**Product**
An all-wheel-drive robotic lawn mower that finds its way without a buried wire.

**Who and why**
- Owners of hilly gardens up to 2,000 m².
- We sell online. The mower travels by parcel courier, and no dealer sets it up or repairs it.

**Goals**
- Mow 2,000 m² within three days of ten hours.
- Climb and cross 30° slopes.
- Turn on the spot without tearing the turf.
- Cut at least 200 mm wide, and to within 30 mm of a wall on one side.
- Cutting height set from the phone, at least 25 to 50 mm.
- Cutters ride up at least 15 mm over bumps.

**Limits**
- At most 750 × 480 × 300 mm and 14 kg.
- IP45; lives outdoors from April to October and is hosed clean.
- Robotic mower standard IEC 60335-2-107: cutters stop within 2 s when the mower is lifted or its stop control is used.
- Battery at most 100 Wh, to ship under the simpler lithium rules.

**Must fit**
- Our dock: 18 V system, 3 A charge. Its two sprung contacts stand 111 mm apart, 170 mm above the ground, and reach 60 mm behind the mower's nose.

**Delivery and returns**
- Arrives assembled; survives a 0.6 m drop in its carton.
- One person can lift it by a hand hold.
- The owner changes blades and battery with hand tools.

**Business**
- 30,000 a year.
- Shelf price 1,200 euros; factory cost at most 400 euros.

**Maker**
- An outdoor power equipment firm with its own plastics moulding, machining and assembly. Regular suppliers cover castings, forgings, pressed and bent metal, extrusions, rubber, springs, gears, coatings, electronics, motors and batteries.

## Design

**1. What the slope asks**

I size for the full 14 kg, 137 N. On 30° the pull is 137 × sin 30° = 69 N. I estimate the centre of mass 110 mm behind the front axle and 130 mm up.
- Driving uphill, the front wheels then carry only about 42% of the weight. Front drive alone would need a friction of 0.5 / 0.42 = 1.2, which grass does not give. With every wheel driven it is tan 30° = 0.58.
- Kerb case: three times the weight on one front wheel, 410 N.

**2. Three driven wheels**

- Four fixed driven wheels scrub the turf in every turn and need a fourth wheel motor. Two large front wheels and one steered, driven rear wheel turn about the middle of the front axle when the rear wheel stands at 90°. This also serves the cost aim.
- Track is 362 mm and wheelbase 358 mm. Three wheels tip sideways sooner than four: here at about 40°, over the line from a front wheel to the rear one. Nose-down it is 40° too, atan(110/130).

**3. Two cutters**

- A central 220 mm disc leaves almost 100 mm uncut beside the body. Moved to the flank, its blades would need a grid under the whole swath, which drags and clogs.
- So the 220 mm disc stays central, and a 104 mm disc on the right trims the edge. Their paths overlap by 9 mm.
- The edge blades run 18 mm inside the housing's outer lip, within reach of toes. A grid with 6 mm slots closes that disc from below.
- Eight razor blades swing on shoulder screws and fold back from a stone.

**4. A deck that floats**

- Vertical slides would collect clippings and jam. Two 80 mm parallel links keep the deck level and swing 22° each way.
- A nut on an M8 × 1.25 screw sets only the lowest position, from 20 to 60 mm of cut. The deck's steel tongue lies loose on it, so the deck can rise 20 mm from the highest cut, and more from lower ones.
- The screw's lead angle is about 3°, so it holds without power.
- The link brackets are 3 mm stainless steel, on bosses that webs stiffen in deck and tub. I estimate 400 N when the rim strikes a stone.

**5. One dry tub**

- Sealing each board and motor separately costs more and gives more places to leak. One tub holds the boards and battery, with a raised well for the deck.
- A 3 mm silicone cord, squeezed 24%, seals the lid under 16 screws. Lid and tub are different plastics, so the screw holes are slots that point to the lid's middle.
- The bumper's and stop key's magnets are read through the closed wall. Cutter, nose, pod and tray leads pass through sealed sockets.

**6. Torque, axis by axis**

| Axis | Needs | Has |
|---|---|---|
| Front wheels | 69 N × 0.102 m / 2 = 3.5 N m each, if they pull alone | 4.5 rated, 9 peak |
| Rear wheel | 61 N load × 0.58 × 0.046 m = 1.6 N m | 2 rated, 4 peak |
| Steering | 0.8 × 61 N × 0.016 m = 0.8 N m of tyre scrub | 1.5 rated, 3 peak |
| Height | deck of about 19 N | 50 N rated |
| Main disc | depends on the grass | 0.2 N m at 2,800 rpm |
| Edge disc | depends on the grass | 0.065 N m at 3,500 rpm |

- Front shaft: the kerb load acts 26 mm outside the outer bearing. 410 × 26 / 170 mm³ = 63 MPa in 12 mm stainless steel. That bearing takes 410 × 41 / 15 = 1,120 N, about half a 6001's static rating.
- Kingpin: 35 N sideways at the ground, 135 mm below the lower bearing, puts about 300 N on a 6003.

**7. Stopping**

- The kingpin slides in its bearings. Lifted, the fork drops 8 mm and takes a magnet away from two Hall switches, so a lift of the tail needs no mechanism of its own.
- Driving downhill unloads the rear wheel. Straight down 30°, at the real 12.5 kg, it carries 123 × (0.866 × 110 − 0.5 × 130) / 358 = 10 N, about the fork's own weight, so the lightest braking would signal a lift. Above 23° the controller therefore descends on a slant. At 45° across a 30° slope the wheel carries 17 N, of which braking at 1 m/s², the limit there, takes 12.5 × 130 / 358 = 4.5 N. The mower turns with the nose uphill.
- Stop key, lift or watchdog clears a latch that cuts the motors' supply and brakes the brushless motors without a processor.
- The bumper moves 12 mm on two sprung pins, from 17 N to 85 N, and signals after 2 mm. Its springs absorb 0.6 J of the 1.3 J at full speed; the wheels must brake away the rest.

**8. Sight and power**

- Stereo and depth cameras with a satellite antenna sit in a pod on the nose, with open sky above. A rotating laser head would be a moving part to protect in the parcel.
- Ten cells give 18 V × 5 Ah = 90 Wh, below the shipping limit.
- At 0.43 m/s with a 200 mm lane the mower covers about 300 m²/h, so 2,000 m² takes 6.5 h. At an assumed 80 W average, each hour of mowing needs 80 / 54 = 1.5 h of charging, or about two with its slow end: 20 h in all.

**9. Parcel, sun and hands**

- Bumper and skirt are unfilled PP, which bends and returns. The painted shell is ASA for sunlight. The unpainted panel and pod body are PC-ABS and the hatch is PC; UV-stabilised grades have yet to be chosen for them. The camera pane sits behind its frame.
- The tail has a hand hold whose roof bears on the tub's flange, so a straight lift does not hang on screws.
- Lifted by the tail alone, the mower hangs nose-down on the hold's lip. Over a skirt of full height, a lip that leaves room for the fingers would hook them by only 3 mm. The skirt is notched there, so the lip hooks 20 mm of the fingertips and leaves 27 mm to enter. The weight pulls 12 mm above the screw lugs, which tilt on bosses of 4.2 mm radius: 137 × 12 / 4.2 = 390 N, or about 200 N on each of the two screws. I estimate that each holds 1,000 N.

**How the pieces are made**

At 30,000 a year, tools pay for themselves, and shapes follow from them:
- **Injection moulding:** tub, deck, links, discs, wheels and covers. Glass-filled PP or PA6 where stiffness counts, mostly 2 to 4 mm walls, draft, and slides only for side holes and undercuts. The wheel's TPE tread is moulded over its rim.
- **Die casting, then machining:** drive and steering housings and disc hubs, in aluminium. Bearing seats are cast undersize and bored.
- **Turning:** wheel shafts, kingpin and bearing spacers.
- **Stamping:** fork legs, brackets, strap, tongue, camera carrier and blades. The blades are hardened and ground.
- **Heading:** guide and link pins.
- **Sintering:** the steering pinion.
- **Other processes:** the rear tyre is moulded rubber, the springs are coiled, and the foam seals are die-cut.
- **Bought:** motors with gearboxes, battery, cameras, computer, display, bearings, seals, plugs and screws.

**Leads**

- The rear motor's lead runs up through the hollow kingpin, with slack for steering and drop.
- The cutters' leads hang in loops that follow the deck; the lid's leads lie in service loops.
- The four stop, lift and bumper leads share one pin-out. Each other signal lead has a plug that fits nowhere else.

**Assembly**

1. Fit the well's sockets, height motor, front drives and steering housing to the tub.
2. Slide in the finished fork; add gear, magnet and lift board, then the edge housing.
3. Build the deck with motors and links, plug it in and hang it; let the motor draw the nut up its screw.
4. Fit battery, boards, computer, seal and lid.
5. Fit brushes and bumper, then the finished shell with panel and pod.
6. Fit grip, skirt, wheels, discs and the edge guard.

For service, the shell comes off after six screws from below and three plugs. The battery lies behind six cover screws and two strap screws of one thread size.

**Check against the brief**

| Target | Verdict |
|---|---|
| 2,000 m² in three days | to be tested; about 20 h estimated |
| 30° slope | drive torque met; grip, the 40° tipping estimate and false lift signals when driving downhill, with little load on the rear wheel, to be tested; straight down 30° they are expected, so the controller descends steep slopes on a slant |
| Turn on the spot | met in geometry; turf wear to be tested |
| 200 mm swath | met, 220 |
| 30 mm to a wall | met in geometry: 20 to the guard's outermost slot, or 23 with the deck's side play; steering along a wall to be tested |
| Height 25 to 50 mm | met, 20 to 60 |
| Ride up 15 mm | met, at least 20 |
| Size and mass | met, 682 × 430 × 266 mm of 750 × 480 × 300, and 12.5 kg of 14 |
| IP45; April to October outdoors; IEC 60335-2-107 with its 2 s stop; carton drop | to be tested, but the 2 s stop is missed when only the nose is lifted |
| Battery | met, 90 Wh of 100 |
| Dock | met: strips 111 mm apart and 53 to 68 mm behind the nose, sloping through 170 mm height |
| Hand hold | met: the lip hooks 20 mm of the fingertips |
| Blades and battery by the owner | met; the edge blades need three guard screws out first |
| Cost | not costed; the pieces must be priced against the 400 euros before release; served by three wheels, moulded pieces and catalogue motors |

Weak spot I accept:
- At the 20 mm cut, the edge guard's screw heads clear the ground by only 9 mm, so the guard has a sloping skid edge.

Weak spots that must change:
- A full-speed collision uses up the bumper's travel unless the wheels brake at once: 0.7 J in the 10 mm after the signal takes 70 N, half the weight, with no delay. The springs alone stop the mower from about 0.29 m/s. Either the controller must slow it to that near obstacles, or the bumper needs stiffer springs or more travel.
- If only the nose is lifted, the rear wheel stays loaded and does not drop; the inertial sensor then has to stop the cutters through the controller. With the front wheels raised 100 mm, the mower tilts only 16°, less than on a slope, so the front wheels need their own lift sensor on the latch; how it fits the fixed drives has to be worked out.

The model that follows doesn't have the front lift sensor yet, and its bumper is unchanged. It must not be released before the sensor is in and the full-speed collision is solved.

design.py (build123d, millimetres) builds the pieces and their assembly, and ends with product, the parts list, where each made piece names the folder of its shop programs. Its other words: bodies: what moves as one, the first standing still; joins: how the copies of a body hold; joints: a tree, each at 0 in the pose drawn; stops: copies that meet at the end of a range; loops: pins that close a linkage; couples: gears, screws, belts and cables; rolls: how it runs on the floor; springs: their two ends; cables: drawn only; order: each copy with the way it comes from, and how far; show: about six seconds of the product at work; along: threaded on before the wire is fixed; yearly: how many are made in a year; spec: the ratings, loads, sizes and flows of such a product; drives: what moves each axis. Part 1 of 5:

FILE: design.py
"""All-wheel-drive robotic lawn mower. x forward, y left, z up; the origin is on the floor under the front axle."""
import functools
import math
from itertools import accumulate

from build123d import *


def lean(degrees):
    return math.tan(math.radians(degrees))


def both(points):
    """Points (x, y, ...) and their mirror images across the middle plane."""
    return [(p[0], side * p[1], *p[2:]) for p in points for side in (1, -1)]


def shifted(points, by):
    return [(p[0] + by[0], p[1] + by[1], *p[2:]) for p in points]


def round_about(radius, count, start=0):
    return [(radius * math.cos(a), radius * math.sin(a)) for a in (math.radians(start + 360 * k / count) for k in range(count))]


# ---------------------------------------------------------------- axes
WHEEL_R, WHEEL_FACE, WHEEL_W = 102, 202, 42
WHEELBASE, REAR_R = 358, 46
MAIN_AT, MAIN_CUT = (-175, 0), 220
EDGE_AT, EDGE_CUT = (-262, -153), 104
CUT_HIGH, CUT_LOW, FLOAT = 60, 20, 20  # drawn at the highest cut
STEER_RANGE = 90

# ---------------------------------------------------------------- skin
WALL = 3
COVE = WALL / 2  # the radius in hidden corners between walls
HEM_Z, SILL_Z, WAIST_Z, KNEE_Z = 117, 133, 150, 190
ARCH_R, LIP_W, LIP_H = 112, 5.5, 0.8  # a flat lip stands round the wheel arches and the grip
FENDER_SEAM, FENDER_SEAM_DEPTH = [(114, 182, 174), (102, 189, 177.5), (90, 195, 181), (78, 200, 184), (66, 202, 187)], 0.3  # a step, not a groove
ROOF_R, CHEEK_R = 450, 260  # crown of the roof, and of the shoulders
SPINE = [(-440, 238), (-390, 247), (-330, 255), (-260, 261), (-180, 264), (-100, 263), (-40, 257), (10, 247), (60, 230), (110, 207), (150, 185), (190, 161), (230, 136)]
# The shell's left half, from nose to tail: hem; how far sill, waist and knee lean in (per cent); shoulder; fender crest; valley; roof line; edge of the panel
SHELL = [
    ((219, 0), None, (216, 0, 141), (213, 0, 145), (208, 0, 148), (202, 0), (150, 0)),
    ((213, 52), None, (210, 51, 141), (207, 50, 145), (202, 48, 149), (196, 46), (148, 35)),
    ((200, 98), None, (196, 96, 142), (193, 93, 146), (189, 88, 149), (185, 82), (143, 60)),
    ((183, 134), None, (177, 129, 148), (174, 123, 155), (172, 113, 155), (169, 102), (133, 78)),
    ((158, 169), None, (151, 157, 161), (146, 146, 175), (145, 122, 168), (144, 110), (117, 91)),
    ((122, 199), None, (116, 180, 178), (111, 164, 198), (111, 130, 187), (111, 115), (92, 99)),
    ((78, 207), None, (76, 200, 192), (70, 176, 218), (70, 138, 206), (70, 119), (62, 104)),
    ((35, 208), None, (35, 204, 213), (32, 180, 230), (32, 144, 219), (32, 122), (29, 105)),
    ((-5, 208), None, (-5, 204, 219), (-5, 179, 234), (-5, 147, 226), (-5, 123), (-5, 105)),
    ((-45, 206), None, (-45, 202, 209), (-45, 174, 230), (-45, 149, 230), (-45, 122), (-45, 103)),
    ((-85, 202), None, (-85, 197, 193), (-85, 171, 224), (-85, 146, 232), (-85, 119), (-85, 101)),
    ((-140, 195), (7, 62, 88), (-140, 186, 196), (-140, 163, 218), (-140, 139, 233), (-140, 114), (-140, 98)),
    ((-215, 184), (5, 80, 94), (-215, 171, 200), (-215, 151, 219), (-215, 130, 234), (-215, 108), (-215, 92)),
    ((-290, 174), (4, 80, 93), (-290, 158, 206), (-290, 141, 221), (-290, 123, 233), (-290, 104), (-290, 86)),
    ((-350, 166), (4, 70, 88), (-350, 149, 211), (-348, 134, 222), (-346, 118, 231), (-344, 102), (-340, 83)),
    ((-396, 156), (4, 40, 62), (-388, 137, 219), (-385, 125, 226), (-382, 112, 231), (-379, 99), (-374, 80)),
    ((-426, 127), (4, 16, 34), (-412, 111, 227), (-409, 103, 231), (-406, 95, 234), (-403, 87), (-397, 68)),
    ((-441, 63), (4, 10, 28), (-426, 56, 232), (-424, 53, 235), (-421, 50, 238), (-418, 47), (-408, 37)),
    ((-445, 0), (4, 9, 27), (-430, 0, 233), (-428, 0, 236), (-425, 0, 239), (-422, 0), (-411, 0)),
]
ROOF_STEP, SEAM, LEDGE = 1.5, 0.6, 15
TIE_X, TIE_W, TIE_HALF, TIE_FLAT = -158, 22, 88, 36  # a bar across the opening carries the panel's middle
PANEL_T, PANEL_BEVEL = 2.6, (6, 1.2)
BROW = [(180, 110), (178, 117), (167, 128), (240, 129), (240, 110)]  # the shell's edge steps up over the bumper
GRIP_W, GRIP_TOP_W, GRIP_Z = 224, 170, 150
HOLD_W, HOLD_X, HOLD_LIP_Z, HOLD_SKIRT_Z = 88, -408.5, 123, 96  # the recess for the fingers, and the foot of the skirt's notch below its lip
# upper and lower edge of the light strips, from the middle outward
HEADLIGHT = [((216, 0, 140), (218, 0, 131.5)), ((210, 51, 140), (211, 51, 132)), ((196, 96, 141), (198, 97, 132)), ((177, 129, 147), (180, 131, 135)), ((160, 147, 155), (164, 153, 138)), ((141, 163, 165), (146, 170, 144)), ((128, 173, 171), (132, 177, 157)), ((116, 181, 177), (120, 180, 170))]
TAIL_LIGHT = [((-431, 0, 229), (-433, 0, 219)), ((-427, 56, 228), (-429, 57, 218)), ((-421, 90, 225), (-424, 92, 214)), ((-408, 119, 217), (-413, 120, 206)), ((-394, 135, 207), (-403, 133, 198)), ((-379, 145, 198), (-393, 143, 192))]
LENS_T, TAIL_RIDGE, BOND = 1.6, 1.8, 0.15
LAMP_AT, LAMP_L, LAMP_RIB = (147, 162, 152), 16, 13  # a rib so far behind the lens carries the lamp's tail
PANEL_SCREWS = [(88, 92), (10, 98), (-110, 92.3), (-225, 83.8), (-325, 76.5)]
PANEL_BOSS = 10.5
POD_SCREWS, POD_LEAD = [(36, 42), (72, 52)], (70, 0)
POD_DRAINS, POD_DRAIN_D = [(116.5, 55)], 4  # through the pod's floor, where it is lowest, and the panel
TRAY = [(-180, 0, 300), (-184, 66, 22), (-280, 64, 400), (-376, 57, 12), (-399, 0, 90)]  # the recess for display and stop key
TRAY_Z, TRAY_LEAD = 234, (-213, -34)
HATCH = [(-183, 0, 300), (-187, 65, 21), (-280, 63, 400), (-361, 57.1, 2)]
HATCH_PROUD, HATCH_T, HATCH_OPEN = 1.5, 2.2, 103
HINGE_X, HINGE_Z, HINGE_HALF, HINGE_PIN = -187, 260, 14, 2
HINGE_SCREWS = [(HINGE_X - 11.5, 0), (HINGE_X - 20, 0)]
# The hinge block's side, from the pin: a post with a cradle, set back from the open hatch's edge, a leaf that hooks over the pin, and their foot
HINGE_CLIP = [(-25, -27), (2.6, -27), (0, -3.1), (2.2, -0.9), (2.2, 0.6), (1.1, 0.6), (1.1, -0.4), (0.4, -1.1), (-0.5, -1.1), (-2.1, -2.8), (-0.4, -22),
              (-3, -22), (-4.2, -1.2), (-1.1, -0.3), (-1.1, 0.4), (-0.3, 1.1), (-0.9, 1.8), (-6, 1.8), (-6, -22), (-25, -22)]
HATCH_RESTS = [(-350, 46)]
KEY = [(-362.2, 56.6, 3), (-375.4, 55.9, 11), (-397.8, 0, 89)]
KEY_PROUD, KEY_TILT, KEY_T, KEY_BEVEL, KEY_TRAVEL = 6, 2, 2.4, 1.6, 5
KEY_X, KEY_POST_Y, KEY_SEAT, KEY_GUIDE_Z = -374, 30, 250.5, 244.5
KEY_MAGNET, KEY_MAGNET_Z = (-370.5, 46), 228
RAIN_AT, RAIN_D, RAIN_GRIP = (-258, -76.5), 19, 4.3  # the last is the length over which each pin is glued in
POD = [(136, 0, 300), (129, 68, 14), (25, 68, 3), (21, 48, 3), (-22, 48, 14)]
POD_TOP, POD_T, POD_COVE = 264.5, 2.5, 1.2
VISOR_TOP = [(132, 0, 300), (128, 60, 4), (20, 60, 2)]
VISOR_LOW = [(146, 0, 300), (135, 73, 4), (16, 73, 2)]
VISOR_Z = 252
VISOR_EDGE = [(160, 255), (141, 253.5), (115, 237), (21, 248.5), (11, 254.5), (-50, 259)]
DOME = (-38, 60, -53, 53)
WINDOW_W, WINDOW_Z, BEZEL_W, BEZEL_H = 98, 208, 3.5, 2
STEREO_BASE, STEREO_Z, TOF_Z = 60, 217, 237
CONTACT_Y, FIN_W = 55.5, 10
FIN = [(161, 175), (167, 176), (186, 165), (198, 156), (200, 150)]
FIN_FOOT_Z, FIN_SCREW = 146, (178, 13)
STRIP_W, STRIP_T, STRIP_R, STRIP_X = 4.8, 0.5, 1, (169, 184)
# The bumper's left half, from the middle outward: its face, the heights of its lower edge and its crease, the width of its ledge and the height of its lip
BUMPER = [(237, 0, 94, 108, 23, 11), (234, 40, 94, 108, 23, 11), (226, 76, 94, 108, 23, 11), (220, 94, 93, 108, 23, 11), (213, 110, 84, 105, 22, 11), (204, 127, 75, 94, 21, 8), (191, 148, 73, 80, 17, 1),
          (168, 176, 72, 79, 8, 1), (137, 203, 71, 78, 4, 1), (121, 207, 74, 82, 4, 1)]
BUMPER_TOP, BUMPER_TRAVEL = 115.5, 12
GUIDE_Y, GUIDE_Z, GUIDE_WALLS = 83, 103, (141.5, 159)
GUIDE_D, GUIDE_RUN, GUIDE_COLLAR, GUIDE_STUB = 6, 50, 1.5, 14
GUIDE_SWAY = (0.5, 1.9, 2.9)  # a pin's room to each side in the rear wall, the front wall and the spring's sleeve
BUMPER_MAGNET, CLIP_GROOVE = (6.1, 12, 5), 0.75
GUIDE_BOSS_X, BUMPER_SPRING_X = GUIDE_WALLS[0] + GUIDE_RUN + GUIDE_COLLAR, GUIDE_WALLS[1] + 3.6
SKIRT = [(-80, 198, 0), (-371, 198, 30), (-431, 140, 30), (-448, 0, 600)]
SKIRT_TOP = [(-80, 168, 0), (-360, 166, 28), (-416, 122, 28), (-431, 0, 590)]
SKIRT_Z, SKIRT_FRONT, SKIRT_RIGHT_END, APRON_Z = (51, 101, 114), -114, -317, 38
END_LEAN = 4  # the ends of skirt and bumper lean, so that the mould's halves can shut along them
FLANK = (-361, -120, -218, -100)  # the edge cutter's housing
FLANK_Z, FLANK_TOP, FLANK_SLOPE, FLANK_LIP = 53, 106, 3.3, 5
FLANK_GROOVES = [76 + 4.2 * k for k in range(5)]

# ---------------------------------------------------------------- front wheels
RIM_R, TREAD_R, LUGS = 88.5, 92, 24
WEB_Z, WHEEL_HUB = -13, 32
COVER_R, COVER_PLAY, COVER_T, SPOKES, POCKET_DEPTH, CAP_R = 85.5, 0.8, 2.2, 5, 8.5, 14.3
POCKET_TOP = [(2, 22, 1), (19, 12, 1), (50, 22, 8), (63, 47, 3), (47, 66, 60), (25, 77, 3)]
POCKET_FLOOR = [(7.5, 26, 0.8), (19, 21, 0.8), (31, 29, 30), (52, 51, 2), (42, 61, 50), (27, 68, 2)]
SPOKE_GROOVE, SPOKE_GROOVE_DEPTH = [(-4.5, 20, 0.8), (-2.7, 19.3, 0.8), (22.4, 79.8, 0.8), (20.6, 80.5, 0.8)], 0.7
COVER_SCREWS = round_about(62, SPOKES, 18)

# ---------------------------------------------------------------- chassis
TUB, TUB_R, RIM_Z, FLANGE, FLANGE_T = (-405, 122, -120, 120), 40, 150, 15, 4
FRONT_FLOOR, REAR_FLOOR, STEP_X, TUB_WALL, TUB_COVE = 68, 114, -42, 4, 1.8
WELL_RIBS, BAY_RIBS, LID_RIBS, RIB = range(-70, -251, -45), (42, 68), (-60, -105, -150, -255, -290, -325), 2.4
SIDE_Y, TAIL_X, BAFFLE = 128.5, -413.5, (-364, -322, -118.7, -115.5)
LID_SCREWS = both([(130.5, 45), (62, SIDE_Y), (-62, SIDE_Y), (-140, SIDE_Y), (-212, SIDE_Y), (-300, SIDE_Y), (-360, SIDE_Y), (TAIL_X, 60)])
LID_PLAY, LID_SLOT = 1.3, (7, 4.8)  # lid and tub shrink and swell differently
SKIRT_SCREWS = [(-140, SIDE_Y), (-300, SIDE_Y), *both([(-360, SIDE_Y), (TAIL_X, 80)])]
FLANK_ARMS, OUTRIGGER_Y = (-140, -212, -300), 146
FLANK_SCREWS = [(x, -y) for x in FLANK_ARMS for y in (SIDE_Y, OUTRIGGER_Y)]
TAB_T, TAB_HALF = 4, 8
GRIP_SCREWS, GRIP_TAB_Z = both([(TAIL_X, 60)]), HEM_Z + TAB_T
SHELL_SCREWS = both([(143, 111, RIM_Z), (-176, 144, 190), (-331, 143.5, 180)])
SEAL_D, SEAL_OUT = 3, 1.5
WELL, WELL_Z = (-258, STEP_X, -56, 56), 184  # the deck rises into it
BAY, BAY_Z = (29, 107, -67, 67), 115
BATTERY = (33, 103, -50, 50, 72, 113)
STRAP_SCREWS, BATTERY_SOCKET, BATTERY_SOCKET_NECK = both([(68, 59)]), (93, -60, BAY_Z + WALL + 1), (3.5, 5.1)  # half its neck's sizes
HATCHWAY_SCREWS = [*both([(42, 78), (87, 78)]), (BAY[0] - 8, 0), (BAY[1] + 8, 0)]
GASKET_T, GASKET_W, GASKET_GAP = 3, 4, 2  # the cover's spacers leave the foam this gap
BOARD, BOARD_Z = (-37.5, 110, -72, 72), 131
BOARD_SCREWS = both([(-33, 62), (36, 62), (102, 62)])
# Connectors on the main board: x, y and turn
MOTOR_PLUGS = {"left wheel": (20, 60, 180), "right wheel": (20, -60, 0), "rear wheel": (58, 60, 180), "main disc": (-26, 40, -90), "edge disc": (-26, -40, -90), "steering": (84, 60, 180), "height": (-26, 12, -90)}
POWER_PLUGS = {"battery": (88, -62, 0), "charge": (60, -43, 0)}
SIGNAL_PLUGS = {"stop": (-14, -67, 0), "left bumper": (102, 44, 90), "right bumper": (102, -44, 90), "lift": (-14, -60, 0)}  # all with one pin-out
# Each other lead has a plug that fits nowhere else: its place, its JST series and its ways
SOLE_PLUGS = {"computer": (-27, -8, 0, "XH", 5), "display": (-27, -16, 0, "PH", 4), "rain": (-27, -24, 0, "XH", 3), "lamps": (60, -62, 0, "XH", 2), "pack": (74, -66, 0, "PH", 2)}
BOARD_T, MOTOR_PLUG_H, POWER_PLUG_H, SIGNAL_PLUG_H = 1.6, 17.6, 18, 9.8
JST = {"XH": (2.5, 2.4, 5.7, SIGNAL_PLUG_H), "PH": (2, 1.9, 4.5, 8)}  # pitch, what the header is longer than its ways, width, and height with the plug
# Boards with Hall sensors; those of bumper and stop key read their magnets through the sealed wall: size, holes, plug, and the middle of each pair of sensors
BUMPER_BOARD, BUMPER_BOARD_AT, BUMPER_BOARD_Z = ((30, 20), both([(0, 6.5)]), (-10.5, 0, 90), [(12, 0)]), (99.5, GUIDE_Y), 100
STOP_BOARD, STOP_BOARD_AT, STOP_BOARD_Z = ((16, 126), both([(0, 58)]), (0, 0, 90), both([(0, KEY_MAGNET[1])])), (KEY_MAGNET[0], 0), 217
LIFT_BOARD, LIFT_BOARD_AT, STANDOFF_L = ((50, 29), [(20, -9), (-20, -9)], (0, -8, 180), [(0, 11.5)]), (-WHEELBASE, -25), 45
COMPUTER, COMPUTER_SCREWS = (-142, -62, -32, 32), both([(-137, 27), (-67, 27)])
MOTOR_SEAT_Z = WELL_Z + 8
LID_LOW, LID_HIGH = 178, 222
LID_POSTS = both([(-345, 22), (-205, 26)])
LID_SOCKETS = {"nose": (60, 45, LID_LOW, 0), "pod": (40, 0, LID_LOW, -90), "tray": (-120, -50, LID_HIGH, 90)}
WELL_SOCKETS = {"main disc": (-162, 40, WELL_Z, 180), "edge disc": (-162, -40, WELL_Z, 180)}
SOCKET_D, SOCKET_NOSE, SOCKET_TAIL, PLUG_REACH, PLUG_Z = 16, (12, 3.5, 11.5), 12, 18, 20
BREATHER_AT, GROMMET_D = (60, -45), 18
BRUSH_SCREWS = [(-127, 166), (-127, 178)]

# ---------------------------------------------------------------- front drives; z runs outward from the mounting face
DRIVE_Y, DRIVE_BOLTS, DRIVE_COLLAR = 132, both([(31, 26), (-31, 26)]), 58
DRIVE_PLATE, DRIVE_NOSE, DRIVE_PILOT, GEARBOX_SCREWS = 4, 36.5, 22, round_about(22, 4, 45)
WHEEL_BEARING, WHEEL_BEARING_Z = (12, 28, 8), (4, 19)  # 6001
SEAT_TIGHT, SHAFT_TIGHT, KINGPIN_PLAY = 0.02, 0.01, 0.03  # N7, m5 and f6
SHAFT_D, SHAFT_COLLAR, SHAFT_FLATS, SHAFT_END, SHAFT_HEX = 12, 15, 10, -14, 7
SHAFT_FOOT, SHAFT_SOCKET, SHAFT_THREAD_L = 3, 10, 14
SHAFT_TOP, SHAFT_FLATS_Z = WHEEL_FACE + SHAFT_END - DRIVE_Y, WHEEL_FACE - WHEEL_HUB - DRIVE_Y - 0.5

# ---------------------------------------------------------------- steering and rear wheel; x and y from the kingpin
HUB_MOTOR, TYRE_W, AXLE_D, AXLE_FLATS = (70, 44), 48, 10, 8
LEG_Y, LEG_W, LEG_T, LEG_END = 34, 28, 4, 13
HUB_LEAD, TIE_Z = 4, (62, 80)  # the motor's lead is tied to the inside of the right leg
FORK_Z, FORK_SCREWS = 107, both([(8, 15), (-8, 15)])
PIN_BEARING, PIN_BEARING_Z = (17, 35, 10), (130, 148)  # 6003
WHEEL_DROP, LIFT_MAGNET = 8, (18, 32, 3)  # off the ground, the fork slides down in its bearings and takes a magnet away from the lift board
KINGPIN_BORE, KINGPIN_FLATS, KINGPIN_TOP, KINGPIN_FLANGE, KINGPIN_FLANGE_T, SEAL_LAND = 9, 15, 187, 44, 4, 20
TOWER_Z, PLATE_Z, TOWER_COLLAR, TOWER_HOLE = (114.5, 161), 136, 43, 28
TOWER_SCREWS = [(-26, -24), (26, -24), (-35, 18), (35, 18), (-27, 50)]
MODULE, GEAR_TEETH, PINION_TEETH, GEAR_Z, GEAR_W = 1.25, 54, 18, 172, 8
GEAR_FOOT, PINION_Z = PIN_BEARING_Z[1] + PIN_BEARING[2] + WHEEL_DROP, GEAR_Z - WHEEL_DROP
PINION_Y = MODULE * (GEAR_TEETH + PINION_TEETH) / 2
WORM_LUGS, WORM_H = both([(-8, 20), (24, 20)]), 22
STEER_MOTOR_TURN = -8  # about its output, so that its screws stand clear of the O-ring under the plate

# ---------------------------------------------------------------- deck
DECK_Z, DECK_RIM_Z, CUP_SEAT = 72, 54, 82
LINK_L, LINK_HALF, LINK_GAP, LINK_PIN = 80, 22, 32, 6
PIVOT_X, PIVOT_Z = -56, 108
LINK_RISE = (CUT_HIGH - CUT_LOW - FLOAT) / 2
LINK_ANGLE = math.degrees(math.asin(LINK_RISE / LINK_L))
DECK_PIN_X = PIVOT_X - LINK_L * math.cos(math.radians(LINK_ANGLE))
BRACKET_T, BRACKET_W, BRACKET_FOOT, BRACKET_HOLE, BRACKET_SCREW, BRACKET_PEG = 3, 48, 30, 20, (18, 23), 15
BRACKET_PIN = 12  # from a bracket's middle; it has pin holes toward both ends, and so fits either side
FRAME_BRACKET_X, DECK_BRACKET_X = PIVOT_X - BRACKET_PIN, DECK_PIN_X + BRACKET_PIN
DRIVER_HOLE = 10  # in the deck, under the rear screw of each hanging bracket
BRACKET_Y, SPRING_Y = LINK_HALF + 0.3, 32
MAIN_MOTOR, EDGE_MOTOR, CUTTER_SCREWS = (50, 58), (44, 18), round_about(17, 4, 45)
MAIN_CUP, EDGE_CUP = (27, 143, round_about(35, 3)), (23.5, 96.5, round_about(31, 2, 120))  # room, top, screws
TONGUE_Z, TONGUE_SCREWS, LEAD_X, ROD_X, LIFTER_T = 149, both([(MAIN_AT[0] - 10, 12)]), -226, -245, 10
LEAD_D, LEAD_PITCH, NUT_L = 8, 1.25, 16
PORT_AT, PORT_D = (-231.5, 0), 45  # the lifter is fitted through this hole in the deck
NUT_TOP = TONGUE_Z + (NUT_L - LIFTER_T) / 2
CUTTER_SHAFT, CUTTER_FLAT, HUB_PLAY = 8, 3, 0.06
BLADE_L, BLADE_W, BLADE_T, BLADE_EYE, BLADE_HOLE = 35, 18, 0.6, 8.5, 6
DISC_Z, DISC_T, HUB_SCREWS, HUB_R, HUB_WASHER = CUT_HIGH + 1, 3, round_about(11.5, 3, 30), 16, (4.3, 12, 1.6)
HUB_Z = (64, 65, 69.5, 74)  # seat of the disc, seat of the washer, back of the flange, top
GUARD_Z, GUARD_SLOT, GUARD_PITCH, GUARD_SLOTS, GUARD_EAR, GUARD_SCREWS = 49.5, 6, 8.6, 12, 2.5, round_about(59.5, 3, 90)
MAIN_PIVOTS, EDGE_PIVOTS = (round_about(math.sqrt((cut / 2) ** 2 - (BLADE_W / 2) ** 2) - BLADE_L + BLADE_EYE, count) for cut, count in ((MAIN_CUT, 6), (EDGE_CUT, 2)))


# ================================================================ shapes that several pieces use
def peg(at, z0, z1, d, draft=0.6):
    """A boss or core pin along z that is d across at z1 and widens toward its root at z0."""
    root = d + 2 * abs(z1 - z0) * lean(draft)
    return Solid.make_cone(root / 2, d / 2, abs(z1 - z0), Plane((*at[:2], z0), z_dir=(0, 0, z1 - z0))) if draft else Solid.make_cylinder(d / 2, abs(z1 - z0), Plane((*at[:2], z0), z_dir=(0, 0, z1 - z0)))


def pilot(at, mouth, depth, screw=4.2):
    """The cored hole for a thread-forming screw; depth is negative downward."""
    return peg(at, mouth, mouth + depth, 0.8 * screw - 2 * abs(depth) * lean(0.6))


def rim(x0, x1, y0, y1, r, z, grow=0):
    """A rectangle with round corners at height z, grown all round."""
    return rounded([(x1 + grow, y0 - grow, z), (x1 + grow, y1 + grow, z), (x0 - grow, y1 + grow, z), (x0 - grow, y0 - grow, z)], max(r + grow, 0.2) if r else 0)


def pad(x0, x1, y0, y1, z0, z1, r=0, draft=1.0, grow=0):
    """A block that has this outline at z0 and narrows toward z1 by its draft."""
    return Solid.make_loft([rim(x0, x1, y0, y1, r, z0, grow), rim(x0, x1, y0, y1, r, z1, grow - abs(z1 - z0) * lean(draft))], ruled=True)


def brick(x0, x1, y0, y1, z0, z1):
    return Solid.make_box(abs(x1 - x0), abs(y1 - y0), abs(z1 - z0), Plane((min(x0, x1), min(y0, y1), min(z0, z1))))


def polygon(points):
    return Wire.make_polygon([Vector(*p) for p in points])


def rounded(corners, radii):
    """A flat outline through corners (x, y, z), each rounded by its radius."""
    points = [Vector(*c) for c in corners]
    radii = radii if isinstance(radii, (list, tuple)) else [radii] * len(points)
    turns = []
    for k, (p, r) in enumerate(zip(points, radii)):
        back, ahead = (points[k - 1] - p).normalized(), (points[(k + 1) % len(points)] - p).normalized()
        half = math.radians(back.get_angle(ahead)) / 2
        turns.append((p + back * (r / math.tan(half)), p + (back + ahead).normalized() * (r / math.sin(half) - r), p + ahead * (r / math.tan(half))))
    edges = []
    for (a, m, b), r, following in zip(turns, radii, turns[1:] + turns[:1]):
        edges += [Edge.make_three_point_arc(a, m, b)] if r else []
        edges.append(Edge.make_line(b, following[0]))
    return Wire(edges)


def grown(plan, by):
    """The corners (x, y) of an anticlockwise outline, with every side moved outward."""
    points = [Vector(*p[:2]) for p in plan]
    normals = [(q - p).normalized().cross(Vector(0, 0, 1)) for p, q in zip(points, points[1:] + points[:1])]
    return [tuple(p + (m + n) * (by / (1 + m.dot(n))))[:2] for p, m, n in zip(points, normals[-1:] + normals, normals)]


def level(plan, z, grow=0, least=0.3):
    """An outline of corners (x, y, radius) at height z, grown all round; no radius shrinks below the least."""
    return rounded([(x, y, z) for x, y in grown(plan, grow)], [max(p[2] + grow, least) if p[2] else 0 for p in plan])


def whole(half):
    """An anticlockwise outline from its left half, which is listed from front to back."""
    return [*half, *((p[0], -p[1], *p[2:]) for p in half[::-1] if p[1])]


def stack(*outlines):
    return Solid.make_loft(list(outlines), ruled=True)


def rod(start, way, d, length):
    return Solid.make_cylinder(d / 2, length, Plane(start, z_dir=way))


def aimed(start, way):
    return Plane(start, z_dir=way).location


def across(profile, y0, y1):
    """A side profile (x, z) drawn out from y0 to y1."""
    return Solid.extrude(Face(polygon([(x, y0, z) for x, z in profile])), (0, y1 - y0, 0))


def turned(profile):
    """A profile (radius, z) turned about z."""
    return Solid.revolve(Face(polygon([(r, 0, z) for r, z in profile])), 360, Axis.Z)


def sewn(faces):
    solid = Solid(Shell(faces))
    return solid if solid.volume > 0 else Solid(solid.wrapped.Complemented())


def inside_corners(solid, *heights):
    """The edges along which two faces meet in a sharp hollow corner; with heights, only those that lie there."""
    seen, corners = {}, []
    for face in solid.faces():
        for edge in (edge for edge in face.edges() if not heights or any(abs((edge @ 0.5).Z - z) < 0.01 for z in heights)):
            normal = face.normal_at(edge @ 0.5)
            if normal.cross(seen.setdefault(edge, normal)).dot(edge % 0.5) < -0.6:
                corners.append(edge)
    return corners


def eased(core, radius, *heights):
    """A core whose level edges at these heights are rounded; without heights, those of its top."""
    heights = heights or [core.vertices().sort_by(Axis.Z)[-1].Z]
    return core.fillet(radius, [edge for edge in core.edges() if any(abs((edge @ 0.5).Z - z) < 0.01 for z in heights)])


def rails(rows, half=False):
    """A spline through each row of points, all with the same spacing, so that faces between them don't twist. half: the rows leave and meet the middle plane squarely."""
    steps = [sum((row[k + 1] - row[k]).length for row in rows) / len(rows) for k in range(len(rows[0]) - 1)]
    ways = lambda row: [Vector(0, row[1].Y / steps[0], 0), Vector(0, -row[-2].Y / steps[-1], 0)] if half else None
    return [Edge.make_spline(list(row), ways(row), parameters=[0, *accumulate(steps)], scale=False) for row in rows]


def swept(sections, creases=()):
    """A bar through sections that each have the same number of corners; smooth, but for a crease at the sections named."""
    sides, ends, breaks = [], [], [0, *creases, len(sections) - 1]
    for first, last in zip(breaks, breaks[1:]):
        edges = rails(list(zip(*[[Vector(*p) for p in section] for section in sections[first:last + 1]])))
        sides += [Face.make_surface_from_curves(a, b) for a, b in zip(edges, edges[1:] + edges[:1])]
    for section in (sections[0], sections[-1]):
        p = [Vector(*q) for q in section]
        ends += [Face.make_surface_from_curves(Edge.make_line(p[k], p[k + 1]), Edge.make_line(p[-1 - k], p[-2 - k])) for k in range(len(p) // 2 - 1)]
    return sewn(sides + ends)


def mirrored(sections):
    """Sections of a left half, from the middle outward, completed to run from right to left."""
    return [[(p[0], -p[1], p[2]) for p in map(tuple, s)] for s in sections[:0:-1]] + [[tuple(p) for p in s] for s in sections]


# ================================================================ the roof and the shell's surface
@functools.cache
def spine():
    curve = Edge.make_spline([Vector(x, 0, z) for x, z in SPINE])
    return [curve.position_at(k / 400) for k in range(401)]


def roof_z(x, y=0, depth=0):
    """Height of the roof, or of a surface that lies depth under it."""
    a, b = next((a, b) for a, b in zip(spine(), spine()[1:]) if b.X >= x - 1e-6)
    slope = (b.Z - a.Z) / (b.X - a.X)
    return a.Z + slope * (x - a.X) - y * y / (2 * ROOF_R) - depth * math.sqrt(1 + slope ** 2 + (y / ROOF_R) ** 2)


def roof_plane(at, depth=0):
    x, y = at
    return Plane((x, y, roof_z(x, y, depth)), z_dir=((roof_z(x - 1, y) - roof_z(x + 1, y)) / 2, y / ROOF_R, 1))


@functools.cache
def under_roof(depth=0, half=135, floor=100):
    """All that lies more than depth under the roof."""
    xs = range(SPINE[0][0] + 5, SPINE[-1][0], 30)
    edges = rails([[Vector(x, y, roof_z(x, y, depth)) for x in xs] for y in (-half, 0, half)])
    top = Shell.make_loft([Wire([edge]) for edge in edges]).face()
    return Solid.extrude(top, (0, 0, -200)).split(Plane.XY.offset(floor), Keep.TOP)


def all_round(half):
    return [*half, *(Vector(p.X, -p.Y, p.Z) for p in half[-2:0:-1])]


def moved_in(ring, distance):
    """A closed ring of points, moved inward in plan."""
    ways = [(ring[(k + 1) % len(ring)] - p).normalized() + (p - ring[k - 1]).normalized() for k, p in enumerate(ring)]
    return [p + Vector(-w.Y, w.X, 0).normalized() * distance for p, w in zip(ring, ways)]


@functools.cache
def shell_lines():
    """The shell's character lines as closed rings of points, from the hem up to the panel."""
    rows = []
    for hem, leans, shoulder, crest, valley, line, edge in SHELL:
        low, high = Vector(*hem, HEM_Z), Vector(*shoulder)
        rise = high.Z - HEM_Z
        heights = [min(z - HEM_Z, share * rise) for z, share in ((SILL_Z, 0.3), (WAIST_Z, 0.55), (KNEE_Z, 0.8))]
        shares = [s / 100 for s in leans] if leans else [h / rise for h in heights]
        flank = [Vector(low.X + (high.X - low.X) * s, low.Y + (high.Y - low.Y) * s, HEM_Z + h) for s, h in zip(shares, heights)]
        rows.append([low, *flank, high, Vector(*crest), Vector(*valley), Vector(*line, roof_z(*line) - ROOF_STEP), Vector(*edge, roof_z(*edge) - PANEL_BEVEL[1])])
    return [all_round(ring) for ring in zip(*rows)]


def panel_ring(inset, depth):
    return [Vector(p.X, p.Y, roof_z(p.X, p.Y, depth)) for p in moved_in(shell_lines()[-1], inset)]


def band_normals(a, b):
    count = len(a)
    middle = [(p + q) / 2 for p, q in zip(a, b)]
    ways = [(middle[(k + 1) % count] - m).normalized() + (m - middle[k - 1]).normalized() for k, m in enumerate(middle)]
    return [w.cross(q - p).normalized() for w, p, q in zip(ways, a, b)]


@functools.cache
def shell_faces():
    """The faces of the wall of the shell's left half, all round its section: up the outside, into the panel's ledge, down the inside."""
    lines = shell_lines()
    normals = [band_normals(a, b) for a, b in zip(lines, lines[1:])]
    inner = [[p - (m + n) * (WALL / (1 + m.dot(n))) for p, m, n in zip(ring, normals[max(k - 1, 0)], normals[k])] for k, ring in enumerate(lines[:-1])]
    inner[0] = [p + (q - p) * ((HEM_Z - p.Z) / (q.Z - p.Z)) for p, q in zip(inner[0], inner[1])]
    seat = PANEL_T + 0.5
    ledge = [panel_ring(0.3, seat), panel_ring(LEDGE, seat), panel_ring(LEDGE - 0.3, seat + PANEL_T), panel_ring(-1.5, seat + PANEL_T), panel_ring(-3.5, WALL + PANEL_BEVEL[1] + 0.3)]
    rings = [*lines, *ledge, *inner[::-1]]
    crowned = {4: 4, 5: 5, 6: 6, len(rings) - 6: 4, len(rings) - 7: 5, len(rings) - 8: 6}
    bulges = {k: [(p + q) / 2 + n * ((q - p).length ** 2 / (8 * CHEEK_R)) for p, q, n in zip(rings[k], rings[k + 1], normals[band])] for k, band in crowned.items()}
    # the hollow creases are rounded: the valley outside, and shoulder, crest and valley inside
    coved, bands = (6, len(rings) - 5, len(rings) - 6, len(rings) - 7), []
    for k, ring in enumerate(rings):
        if k in coved:
            before, after = ([p + (q - p).normalized() * min(COVE / 2, (q - p).length / 2) for p, q in zip(ring, bulges.get(band, rings[other]))] for band, other in ((k - 1, k - 1), (k, k + 1)))
            bands.append([before, [p / 2 + (a + b) / 4 for p, a, b in zip(ring, before, after)]])
            ring = after
        bands.append([ring, bulges[k]] if k in bulges else [ring])
    edges = iter(rails([ring[:len(SHELL)] for band in bands for ring in band], half=True))
    bands = [[next(edges) for _ in band] for band in bands]
    return [Shell.make_loft([Wire([edge]) for edge in (*band, end)]).face() if band[1:] else Face.make_surface_from_curves(band[0], end) for band, (end, *_) in zip(bands, bands[1:] + bands[:1])]


def half_shell():
    """The left half as a solid, closed in the middle plane."""
    ends = [edge for face in shell_faces() for edge in face.edges() if abs((edge @ 0.5).Y) < 1e-6]
    return sewn([*shell_faces(), *(Face(wire) for wire in Wire.combine(ends, 1e-4))])


def on_shell(point):
    """The nearest point of the shell's left side, and its outward normal."""
    point = Vector(*point)
    _, near, face = min(((*face.distance_to_with_closest_points(point)[:2], face) for face in shell_faces()[:4]), key=lambda found: found[0])
    normal = face.normal_at(near)
    return near, normal if normal.Z > 0 else -normal


def light_strip(edges, ridge=0):
    """A lens that lies on the shell's side between two edges, and leaves its mould along x; its ridge runs out toward the tips."""
    upper, lower = ([Edge.make_spline([Vector(*s[k]) for s in mirrored(edges)], parameters=list(range(2 * len(edges) - 1))).geom_adaptor().Value(len(edges) - 1 + t / 2) for t in range(2 * len(edges) - 1)] for k in (0, 1))
    sections = []
    for top, bottom in zip(upper, lower):
        (a, m), (b, n) = on_shell(top.Coord()), on_shell(bottom.Coord())
        bevel, m, n = (b - a).normalized() * 0.1, Vector(1 / m.X, 0, 0), Vector(1 / n.X, 0, 0)
        back, face = [a + m * BOND, b + n * BOND], [a + m * LENS_T + bevel, b + n * LENS_T - bevel]
        if ridge:
            back.insert(1, (back[0] + back[1]) / 2)
            face.insert(1, (face[0] + face[1]) / 2 + Vector(ridge / m.X, 0, 0))
        sections.append([back[0], *face, *back[:0:-1]])
    return swept(mirrored(sections))


# ================================================================ shell and what it carries
def brow_cut():
    return across(BROW, -190, 190)


def lamp_spots():
    return [Vector(*at) for at in both([tuple(on_shell(LAMP_AT)[0])])]


def panel_seat(at):
    return round(roof_z(*at) - PANEL_BOSS)


def hanger(x, y, z, d, screw):
    """A screw boss that hangs from inside the shell down to z, and its pilot hole."""
    outer, normal = next(hit for face in shell_faces()[:9] for hit in face.find_intersection_points(Axis((x, y, z), (0, 0, 1))))
    normal = normal if normal.Z > 0 else -normal
    boss = peg((x, y), outer.Z + 12, z, d).split(Plane(outer - normal * WALL / 2, z_dir=normal), Keep.BOTTOM)
    return boss, pilot((x, y), z, min(outer.Z - (WALL + 0.6) / normal.Z - z, 8 * screw), screw)


def lamp_rib():
    """Hangs inside the fender, where it runs out in the middle of the wall."""
    x, y, z = lamp_spots()[0] - Vector(LAMP_RIB, 0, 0)
    rib = pad(x - 0.8, x + 0.8, y - 6.5, y + 25, z - 6.5, z + 45, 0, -0.5)
    for face, spot in ((shell_faces()[2], (x, y + 9, z + 4)), (shell_faces()[4], (x, y - 3, z + 25))):
        near = face.distance_to_with_closest_points(spot)[1]
        normal = face.normal_at(near) * math.copysign(1, face.normal_at(near).Z)
        rib = rib.split(Plane(near - normal * WALL / 2, z_dir=normal), Keep.BOTTOM)
    return rib


def tie_bar():
    """A crowned bar from ledge to ledge; its middle is flat, so that the stub of the sprue stays clear of the panel."""
    at = lambda y, drop: Vector(TIE_X - TIE_W / 2, y, roof_z(TIE_X, y, PANEL_T + 0.3) - drop)
    arcs = [Edge.make_three_point_arc(*(at(side * y, drop) for y in (TIE_FLAT, (TIE_FLAT + TIE_HALF) / 2, TIE_HALF))) for side in (1, -1) for drop in (0, WALL)]
    lines = [Edge.make_line(at(-TIE_FLAT, drop), at(TIE_FLAT, drop)) for drop in (0, WALL)] + [Edge.make_line(at(y, 0), at(y, WALL)) for y in (TIE_HALF, -TIE_HALF)]
    return Solid.extrude(Face(Wire(arcs + lines)), (TIE_W, 0, 0))


def fender_seam():
    """The fine line from the headlight's tip to the wheel arch."""
    sections = []
    for point, normal in map(on_shell, FENDER_SEAM):
        out, up = Vector(normal.X, normal.Y).normalized(), Vector(0, 0, 1)
        sections.append([point + out * u + up * z for u, z in ((2, 0), (-FENDER_SEAM_DEPTH, 0), (-FENDER_SEAM_DEPTH - 6 * lean(0.6), 6), (2, 6))])
    return swept(sections)


def grip_notch(grow=0):
    corners = grown([(-GRIP_W / 2, HEM_Z - 1), (GRIP_W / 2, HEM_Z - 1), (GRIP_TOP_W / 2, GRIP_Z), (-GRIP_TOP_W / 2, GRIP_Z)], grow)
    return Solid.extrude(Face(polygon([(-460, y, z) for y, z in corners])), (60, 0, 0))


def make_shell(side_cuts=True):
    """Silver cover with fenders and wheel arches; the dark panel lies in its ledge. Without side_cuts, it is what the two mould halves form between them."""
    hangers = [hanger(*at, 8.2, 4.2) for at in SHELL_SCREWS if at[1] > 0]
    hangers += [hanger(FIN_SCREW[0], CONTACT_Y + dy, FIN_FOOT_Z, 6, 2.9) for dy in (FIN_SCREW[1], -FIN_SCREW[1])]
    cups = [peg(at, roof_z(*at) + 3, panel_seat(at) - 2.5, 12.5, 1).split(roof_plane(at, PANEL_T + 1.6), Keep.BOTTOM) for at in PANEL_SCREWS]
    seats = [peg(at, roof_z(*at) + 3, panel_seat(at), 8.2, 1).fuse(rod((*at, panel_seat(at) - 4), (0, 0, 1), 3.3, 5)) for at in PANEL_SCREWS]
    slots = [stack(level(fin_plan(CONTACT_Y), 140, 0.2), level(fin_plan(CONTACT_Y), 185, 0.7)), peg((RAIN_AT[0], -RAIN_AT[1]), 265, 240, RAIN_D + 0.5, 1)]
    arch = lambda grow: rod((0, 170, WHEEL_R), (0, 1, 0), 2 * (ARCH_R + grow), 50)
    with BuildPart() as shell:
        add(half_shell())
        add(fender_seam(), mode=Mode.SUBTRACT)
        add([lamp_rib(), half_shell().translate((0, LIP_H, 0)) & arch(LIP_W), half_shell().translate((-LIP_H, 0, 0)) & grip_notch(LIP_W)])
        if side_cuts:
            add(shell_side_cuts(), mode=Mode.SUBTRACT)
        add(grip_notch(), mode=Mode.SUBTRACT)
        add([*cups, *(boss for boss, _ in hangers)])
        add([*seats, *slots, *(hole for _, hole in hangers)], mode=Mode.SUBTRACT)
        add(arch(0), mode=Mode.SUBTRACT)
        mirror(about=Plane.XZ)
        if side_cuts:
            add(tie_bar())
    return shell.part


def shell_side_cuts():
    """What the slide in the nose forms: the brow, and a hole for the headlamp behind the lens."""
    return [brow_cut(), rod(lamp_spots()[0] - Vector(LAMP_RIB + 2, 0, 0), (1, 0, 0), 8, 100)]


def make_headlight_lens():
    with BuildPart() as lens:
        add(light_strip(HEADLIGHT))
    return lens.part


def make_tail_lens():
    with BuildPart() as lens:
        add(light_strip(TAIL_LIGHT, TAIL_RIDGE))
    return lens.part


def pod_seats(at):
    """Heights of the flat faces round a pod screw: under the panel, and inside the pod."""
    return round(roof_z(*at)) - 6, round(roof_z(*at)) + 6


def pod_drains():
    return [peg(at, roof_z(*at) + 5, roof_z(*at) - 6, POD_DRAIN_D) for at in both(POD_DRAINS)]


def rain_pins():
    return [(RAIN_AT[0] + dx, RAIN_AT[1]) for dx in (5, -5)]


def panel_bevel():
    """What the bevel takes off, all round the panel's edge."""
    wide, deep = PANEL_BEVEL
    corners = [(SEAM + 1.2 * wide, -0.2 * deep), (SEAM - 0.2 * wide, 1.2 * deep), (SEAM - 0.2 * wide, -3), (SEAM + 1.2 * wide, -3)]
    edges = rails([panel_ring(*corner)[:len(SHELL)] for corner in corners], half=True)
    left = [Face.make_surface_from_curves(a, b) for a, b in zip(edges, edges[1:] + edges[:1])]
    return sewn([*left, *(face.mirror(Plane.XZ) for face in left)])


def make_top_panel():
    """Dark roof panel with the tray for display and stop key, and the rain sensor's dish."""
    tray, dish_z = whole(TRAY), round(roof_z(*RAIN_AT)) - 4
    *_, left = rails([ring[:len(SHELL)] for ring in (*shell_lines() * 2, [Vector(p.X, p.Y, 150) for p in panel_ring(SEAM, 0)])], half=True)
    outline = Wire([left, left.mirror(Plane.XZ)])
    core = under_roof(PANEL_T, 130, 90).cut(stack(level(tray, TRAY_Z - PANEL_T, PANEL_T - 0.6), level(tray, 270, PANEL_T + 0.1))).solid()
    core = core.fillet(PANEL_T / 2, [edge for face in core.faces() for wire in face.inner_wires() for edge in wire.edges()])
    below = [peg(RAIN_AT, dish_z + 9, dish_z - PANEL_T, RAIN_D - 3.5, 15), *(peg(at, roof_z(*at) + 3, panel_seat(at), 7) for at in both(PANEL_SCREWS))]
    below += [peg(at, roof_z(*at) + 3, pod_seats(at)[0], 9) for at in both(POD_SCREWS)]
    below += [peg(at, dish_z - 1, dish_z - RAIN_GRIP, 5) for at in rain_pins()]
    with BuildPart() as panel:
        add(Solid.extrude(Face(outline), (0, 0, 130)) & under_roof())
        add(panel_bevel(), mode=Mode.SUBTRACT)
        add(core.cut(*below), mode=Mode.SUBTRACT)
        add(eased(stack(level(tray, TRAY_Z, -0.6), level(tray, 270, 0.1)), PANEL_T / 2, TRAY_Z), mode=Mode.SUBTRACT)
        # rain sensor: a dish with a ridge between two pins
        add(peg(RAIN_AT, dish_z + 8, dish_z, RAIN_D - 6, 35), mode=Mode.SUBTRACT)
        add(pad(RAIN_AT[0] - 1.3, RAIN_AT[0] + 1.3, RAIN_AT[1] - 6, RAIN_AT[1] + 6, dish_z - 1, dish_z + 5, 0, 7))
        # rests for the hatch, with a magnet each
        add([peg(at, TRAY_Z - 1, hatch_rest_z(), 9.5, 1) for at in both(HATCH_RESTS)])
        add([cut for at in both(HATCH_RESTS) for cut in (rod((*at, hatch_rest_z() - 3), (0, 0, 1), 6.1, 4), peg(at, TRAY_Z - 4, hatch_rest_z() - 5, 5, 1))], mode=Mode.SUBTRACT)
        # guides for the stop key's posts
        add([peg(at, TRAY_Z - 1, KEY_GUIDE_Z, 9.7) for at in both([(KEY_X, KEY_POST_Y)])])
        holes = [pilot(at, panel_seat(at), 7.8, 2.9) for at in both(PANEL_SCREWS)] + [peg(at, KEY_GUIDE_Z + 1, TRAY_Z - 4, 6.9) for at in both([(KEY_X, KEY_POST_Y)])]
        holes += [peg(at, pod_seats(at)[0] - 1, pod_seats(at)[1], 4.5) for at in both(POD_SCREWS)] + pod_drains()
        holes += [rod((*POD_LEAD, 200), (0, 0, 1), 22, 60), *(rod((*at, 230), (0, 0, 1), 2.55, 30) for at in rain_pins())]
        holes += [rod((*at, TRAY_Z - 4), (0, 0, 1), d, 5) for *at, d in [(*TRAY_LEAD, 12), *both([(*KEY_MAGNET, 10.2)]), *((*at, 3.3) for at in HINGE_SCREWS)]]
        add(holes, mode=Mode.SUBTRACT)
    return panel.part


def hatch_rest_z():
    return round(roof_z(*HATCH_RESTS[0])) - 5


def hinge_bore(d):
    return rod((HINGE_X, -70, HINGE_Z), (0, 1, 0), d, 140)


def make_hatch(side_cuts=True):
    """Lid over the display: finger scoop at the back, two knuckles in front."""
    plan = whole(HATCH)
    knuckle = [(HINGE_X - 9, HINGE_Z + 4.5), (HINGE_X - 3, HINGE_Z - 3), (HINGE_X + 2.4, HINGE_Z - 3), (HINGE_X + 2.7, HINGE_Z + 4.5)]
    hangers = [across(knuckle, side * (HINGE_HALF + 0.3), side * (HINGE_HALF + 2.3)) for side in (1, -1)]
    hangers += [peg(at, 258, hatch_rest_z(), 9) for at in both(HATCH_RESTS)]
    with BuildPart() as hatch:
        add(stack(level(plan, 238), level(plan, 270, -0.6)) & under_roof(-HATCH_PROUD))
        add(under_roof(HATCH_T - HATCH_PROUD, 130, 90).cut(*hangers), mode=Mode.SUBTRACT)
        add(stack(*(level(whole([(HATCH[-1][0] + 11, 24, 8), (HATCH[-1][0] - 8, 52, 0)]), z, grow) for z, grow in ((240, -0.4), (262, 0.4)))), mode=Mode.SUBTRACT)
        add([rod((*at, hatch_rest_z()), (0, 0, 1), 6.1, 3) for at in both(HATCH_RESTS)], mode=Mode.SUBTRACT)
        if side_cuts:
            add(hinge_bore(HINGE_PIN + 0.1), mode=Mode.SUBTRACT)
    return hatch.part


def hinge_block_seat():
    """The flat underside, and the holes for two screws."""
    return brick(HINGE_X - 27, HINGE_X + 5, -HINGE_HALF - 2, HINGE_HALF + 2, TRAY_Z - 25, TRAY_Z).fuse(*(pilot(at, TRAY_Z, 8, 2.9) for at in HINGE_SCREWS))


def make_hinge_block(side_cuts=True):
    """Holds the hatch's pin between a post and a leaf, which lets it out before a forced hatch breaks."""
    drawn = lambda side, half: stack(*(polygon([(x, y, z) for x, z in grown(side, -abs(y) * lean(0.6))]) for y in (-half, 0, half)))
    with BuildPart() as block:
        add(drawn(shifted(HINGE_CLIP, (HINGE_X, HINGE_Z)), HINGE_HALF))
        add([drawn(shifted([(-3, 1), (3, 1), (3, 10), (-3, 10)], (x, TRAY_Z)), 3) for x, _ in HINGE_SCREWS])
        if side_cuts:
            add(hinge_block_seat(), mode=Mode.SUBTRACT)
    return block.part

def make_stop_key():
    """Red key on two guide posts, with a magnet under each end, so that it works wherever it is pressed."""
    plan, skirt_z, foot = whole(KEY), TRAY_Z + KEY_TRAVEL, TRAY_Z - PANEL_T
    crown = lambda depth: under_roof(depth - KEY_PROUD).rotate(Axis((KEY[0][0], 0, roof_z(KEY[0][0])), (0, 1, 0)), KEY_TILT)
    top = lambda x, y: roof_z(x, y, -KEY_PROUD) + (KEY[0][0] - x) * lean(KEY_TILT)
    with BuildPart() as key:
        add(stack(level(plan, skirt_z), level(plan, 262, -0.5)) & crown(0))
        chamfer(key.faces().sort_by(Axis.Z)[-1].edges(), KEY_BEVEL)
        chamfer(key.faces().sort_by(Axis.Z)[0].edges(), 0.6)  # clears the radius in the tray
        core = (stack(level(plan, skirt_z, -2, COVE), level(plan, 262, -2.5, COVE)) & crown(KEY_T)).solid()
        add(core.fillet(1, core.faces().sort_by(Axis.Z)[-1].edges()), mode=Mode.SUBTRACT)
        for at in both([(KEY_X, KEY_POST_Y)]):
            add([peg(at, top(*at) - KEY_T / 2, foot, 6), peg(at, top(*at) - KEY_T / 2, KEY_SEAT, 12.2).cut(peg(at, KEY_SEAT - 1, top(*at), 9.5))])
            add(pilot(at, foot, top(*at) - WALL - 0.5 - foot, 2.9), mode=Mode.SUBTRACT)
        for at in both([KEY_MAGNET]):
            add(peg(at, top(*at) - KEY_T / 2, KEY_MAGNET_Z, 8.6))
            add([rod((*at, KEY_MAGNET_Z), (0, 0, 1), 6.1, 3), peg(at, KEY_MAGNET_Z + 2, top(*at) - WALL - 0.5, 4.4)], mode=Mode.SUBTRACT)
    return key.part


# ---------------------------------------------------------------- camera pod
def pod_plan(z, grow=0, least=0.3):
    """The pod's wall at height z: its face leans out toward the visor."""
    drop = VISOR_Z - z
    return level([(x - drop * lean(8) * (x > 100), y, r) for x, y, r in whole(POD)], z, grow - drop * lean(1), least)


def pod_window(grow=0):
    side = WINDOW_W / 2 + grow
    outline = rounded([(110, -side + 1, WINDOW_Z - grow), (110, side - 1, WINDOW_Z - grow), (110, side + 1, 262), (110, -side - 1, 262)], [11 + grow, 11 + grow, 0, 0])
    return Solid.extrude(Face(outline), (40, 0, 0))


def above_visor_edge(lift):
    return across([(x, z + lift) for x, z in VISOR_EDGE] + [(-50, 280), (160, 280)], -90, 90)


def carrier_screws():
    return both([(98, 24)])


CARRIER_Z = 224


def make_pod_body():
    """Black cup that stands on the panel; the window's notch, in its raised bezel, is open toward the cap."""
    bosses = [peg(at, 200, pod_seats(at)[1], 9) for at in both(POD_SCREWS)] + [peg(at, 200, CARRIER_Z, 6.4) for at in carrier_screws()]
    room = stack(pod_plan(184, -POD_T, 2), pod_plan(263, -POD_T, 2)).cut(under_roof(-0.1 - POD_T)).solid()
    floor = room.faces().sort_by(SortBy.AREA)[-2:].sort_by(Axis.Z)[0]
    with BuildPart() as pod:
        add([stack(pod_plan(185), pod_plan(262)), stack(pod_plan(200, BEZEL_H), pod_plan(260, 0.2)) & pod_window(BEZEL_W)])
        add(under_roof(-0.1), mode=Mode.SUBTRACT)
        add(room.fillet(POD_COVE, floor.edges()).cut(*bosses), mode=Mode.SUBTRACT)
        add(across([(160, 255), (128, 255), (120, 250), (14, 250), (2, 258), (-50, 258), (-50, 270), (160, 270)], -90, 90), mode=Mode.SUBTRACT)
        add(pod_window(), mode=Mode.SUBTRACT)
        holes = [peg(at, pod_seats(at)[1] + 1, pod_seats(at)[0], 4.5) for at in both(POD_SCREWS)] + [pilot(at, CARRIER_Z, -9.5, 2.9) for at in carrier_screws()]
        add([*holes, rod((*POD_LEAD, 200), (0, 0, 1), 22, 45), *pod_drains()], mode=Mode.SUBTRACT)
    return pod.part


def make_pod_window():
    """Curved pane, bonded behind the notch."""
    with BuildPart() as pane:
        add(stack(pod_plan(190, -POD_T - 0.1), pod_plan(253, -POD_T - 0.1)))
        add(stack(pod_plan(189, -POD_T - 1.9), pod_plan(254, -POD_T - 1.9)), mode=Mode.SUBTRACT)
        add(pod_window(2.5), mode=Mode.INTERSECT)
    return pane.part


def make_pod_cap():
    """Silver cap: visor in front, the satellite antenna's dome behind."""
    top, low = whole(VISOR_TOP), whole(VISOR_LOW)
    with BuildPart() as cap:
        add(stack(level(low, 232, 0.6), level(low, VISOR_Z), level(top, POD_TOP)))
        add(stack(rim(*DOME, 24, 250, 0.3), rim(*DOME, 24, POD_TOP - 1.5), rim(*DOME, 24, POD_TOP + 1.5, -3)))
        add(eased(stack(level(low, 231, 0.6 - POD_T, 2), level(low, VISOR_Z - 1, -POD_T, 2), level(top, POD_TOP - POD_T, -1, 2)), POD_COVE, VISOR_Z - 1, POD_TOP - POD_T), mode=Mode.SUBTRACT)
        add(eased(stack(rim(*DOME, 24, 249, 0.3 - POD_T), rim(*DOME, 24, POD_TOP - 3, -POD_T), rim(*DOME, 24, POD_TOP - 1.2, -4.3)), POD_COVE, POD_TOP - 3, POD_TOP - 1.2), mode=Mode.SUBTRACT)
        add(above_visor_edge(0), mode=Mode.INTERSECT)
        add(pad(*DOME, POD_TOP + 1.1, POD_TOP + 2, 24, -30, -8), mode=Mode.SUBTRACT)
        for at in both(POD_SCREWS):
            add(peg(at, POD_TOP - 0.5, pod_seats(at)[1], 8.2))
            add(pilot(at, pod_seats(at)[1], POD_TOP - 2.5 - pod_seats(at)[1]), mode=Mode.SUBTRACT)
    return cap.part


# ---------------------------------------------------------------- charging contacts
def fin_plan(y=0):
    (back, _), (front, _) = FIN[0], FIN[-1]
    return [(front, y - FIN_W / 2, 3.5), (front, y + FIN_W / 2, 3.5), (back, y + FIN_W / 2, 3.5), (back, y - FIN_W / 2, 3.5)]


def fin_top(x):
    (x0, z0), (x1, z1) = FIN[1:3]
    return z0 + (x - x0) * (z1 - z0) / (x1 - x0)


def make_contact_fin():
    """Black fin that comes up through the nose and carries a charging strip."""
    foot = FIN_FOOT_Z - 2.5
    profile = lambda drop: across([(150, FIN[0][1] - 2 - drop), *((x, z - drop) for x, z in FIN[:-1]), (203, FIN[-1][1] - drop), (203, 130), (150, 130)], -20, 20)
    with BuildPart() as fin:
        add(stack(level(fin_plan(), foot), level(fin_plan(), 185, -0.7)) & profile(0))
        add(pad(FIN_SCREW[0] - 5, FIN_SCREW[0] + 5, -FIN_SCREW[1] - 4.5, FIN_SCREW[1] + 4.5, foot, FIN_FOOT_Z, 3))
        add(stack(level(fin_plan(), foot, -1.7), level(fin_plan(), 185, -2.3)) & profile(2.4), mode=Mode.SUBTRACT)
        add([rod((*at, foot), (0, 0, 1), 3.3, 3) for at in both([FIN_SCREW])], mode=Mode.SUBTRACT)
        add([brick(x - 0.9, x + 0.9, -STRIP_W / 2 - 0.1, STRIP_W / 2 + 0.1, 160, 185) for x in STRIP_X], mode=Mode.SUBTRACT)
    return fin.part


# ---------------------------------------------------------------- bumper, skirt, grip, edge housing
def guide_holes():
    """In the bumper's bosses: the seat of a guide pin's stub, and a core that runs on behind it."""
    return [aimed((GUIDE_BOSS_X, side * GUIDE_Y, GUIDE_Z), (1, 0, 0)) * turned([(0, 0), (GUIDE_D / 2 - 0.04, 0), (GUIDE_D / 2 - 0.04, GUIDE_STUB + 1), (2.7, GUIDE_STUB + 1), (2.5, 26), (0, 26)]) for side in (1, -1)]


def behind_bumper(shape, side):
    """What lies behind the middle of the bumper's wall at a guide pin."""
    wall, bevel = (Plane((221.8, side * GUIDE_Y, GUIDE_Z + 5.6), z_dir=(1, side * 0.32, rise)) for rise in (0, 0.75))
    return shape.split(wall, Keep.BOTTOM).split(bevel, Keep.BOTTOM)


def make_bumper(side_cuts=True):
    """Sprung bar round the nose, with a leaning cheek and a flat facet at each end; its lip closes the gap under the shell's brow."""
    plan, top = [Vector(*p[:2]) for p in BUMPER], BUMPER_TOP
    sections = []
    for k, (p, (_, _, low, crease, ledge, lip)) in enumerate(zip(plan, BUMPER)):
        way = (plan[min(k + 1, len(plan) - 1)] - plan[k - 1]).normalized() if k else Vector(0, 1, 0)
        inward, end_draft = Vector(-way.Y, way.X, 0), lean(END_LEAN) * (k == len(plan) - 1)
        knee = (crease - low - 5) * lean(1.5)
        spots = [(1.6, low), (0, low + 5), (knee, crease), (3, top - 3), (4.8, top - 0.8), (ledge + 3, top - 0.3), (ledge + 3.3, top + lip - 0.1),
                 (ledge + 5.4, top + lip), (ledge + 5.8, top - 3), (6.8, top - 3.7), (5.4, top - 5), (WALL + knee + 0.1, crease - 1), (WALL + 0.1, low + 5), (WALL - 0.1, low + 0.1)]
        sections.append([p + inward * inset - way * ((z - low) * end_draft) + Vector(0, 0, z) for inset, z in spots])
    with BuildPart() as bumper:
        add(swept(mirrored(sections), creases=(1, 3, 2 * len(sections) - 5, 2 * len(sections) - 3)))
        if side_cuts:  # bosses for the guide pins
            add([behind_bumper(aimed((GUIDE_BOSS_X, side * GUIDE_Y, GUIDE_Z), (1, 0, 0)) * peg((0, 0), 44, 0, 10), side) for side in (1, -1)])
            add(guide_holes(), mode=Mode.SUBTRACT)
    return bumper.part


def tab(at, toward, z, parting, half=TAB_HALF):
    """A lug with its top at z, from a screw's place outward by toward (x, y); it is widest at its parting line."""
    xs, ys = sorted((at[0], at[0] + toward[0])), sorted((at[1], at[1] + toward[1]))
    wide, long = (half, 7) if toward[1] else (7, half)
    return stack(*(rim(xs[0] - wide, xs[1] + wide, ys[0] - long, ys[1] + long, 2, at_z, -abs(at_z - parting) * lean(1)) for at_z in sorted({z - TAB_T, parting, z})))


def ribs_beside(at, reach, top, root, tip):
    """Two ribs that hang beside a screw and run outward to y = reach; their lower edge falls from tip to root."""
    x, y = at
    near = y - math.copysign(4, y)
    edge = Plane((0, near, tip), x_dir=(1, 0, 0), z_dir=(0, (tip - root) / (reach - near), 1))
    return [pad(x + dx - 1.1, x + dx + 1.1, *sorted((near, reach)), top, root - 1, 0, 0.7).split(edge, Keep.TOP) for dx in (6.2, -6.2)]
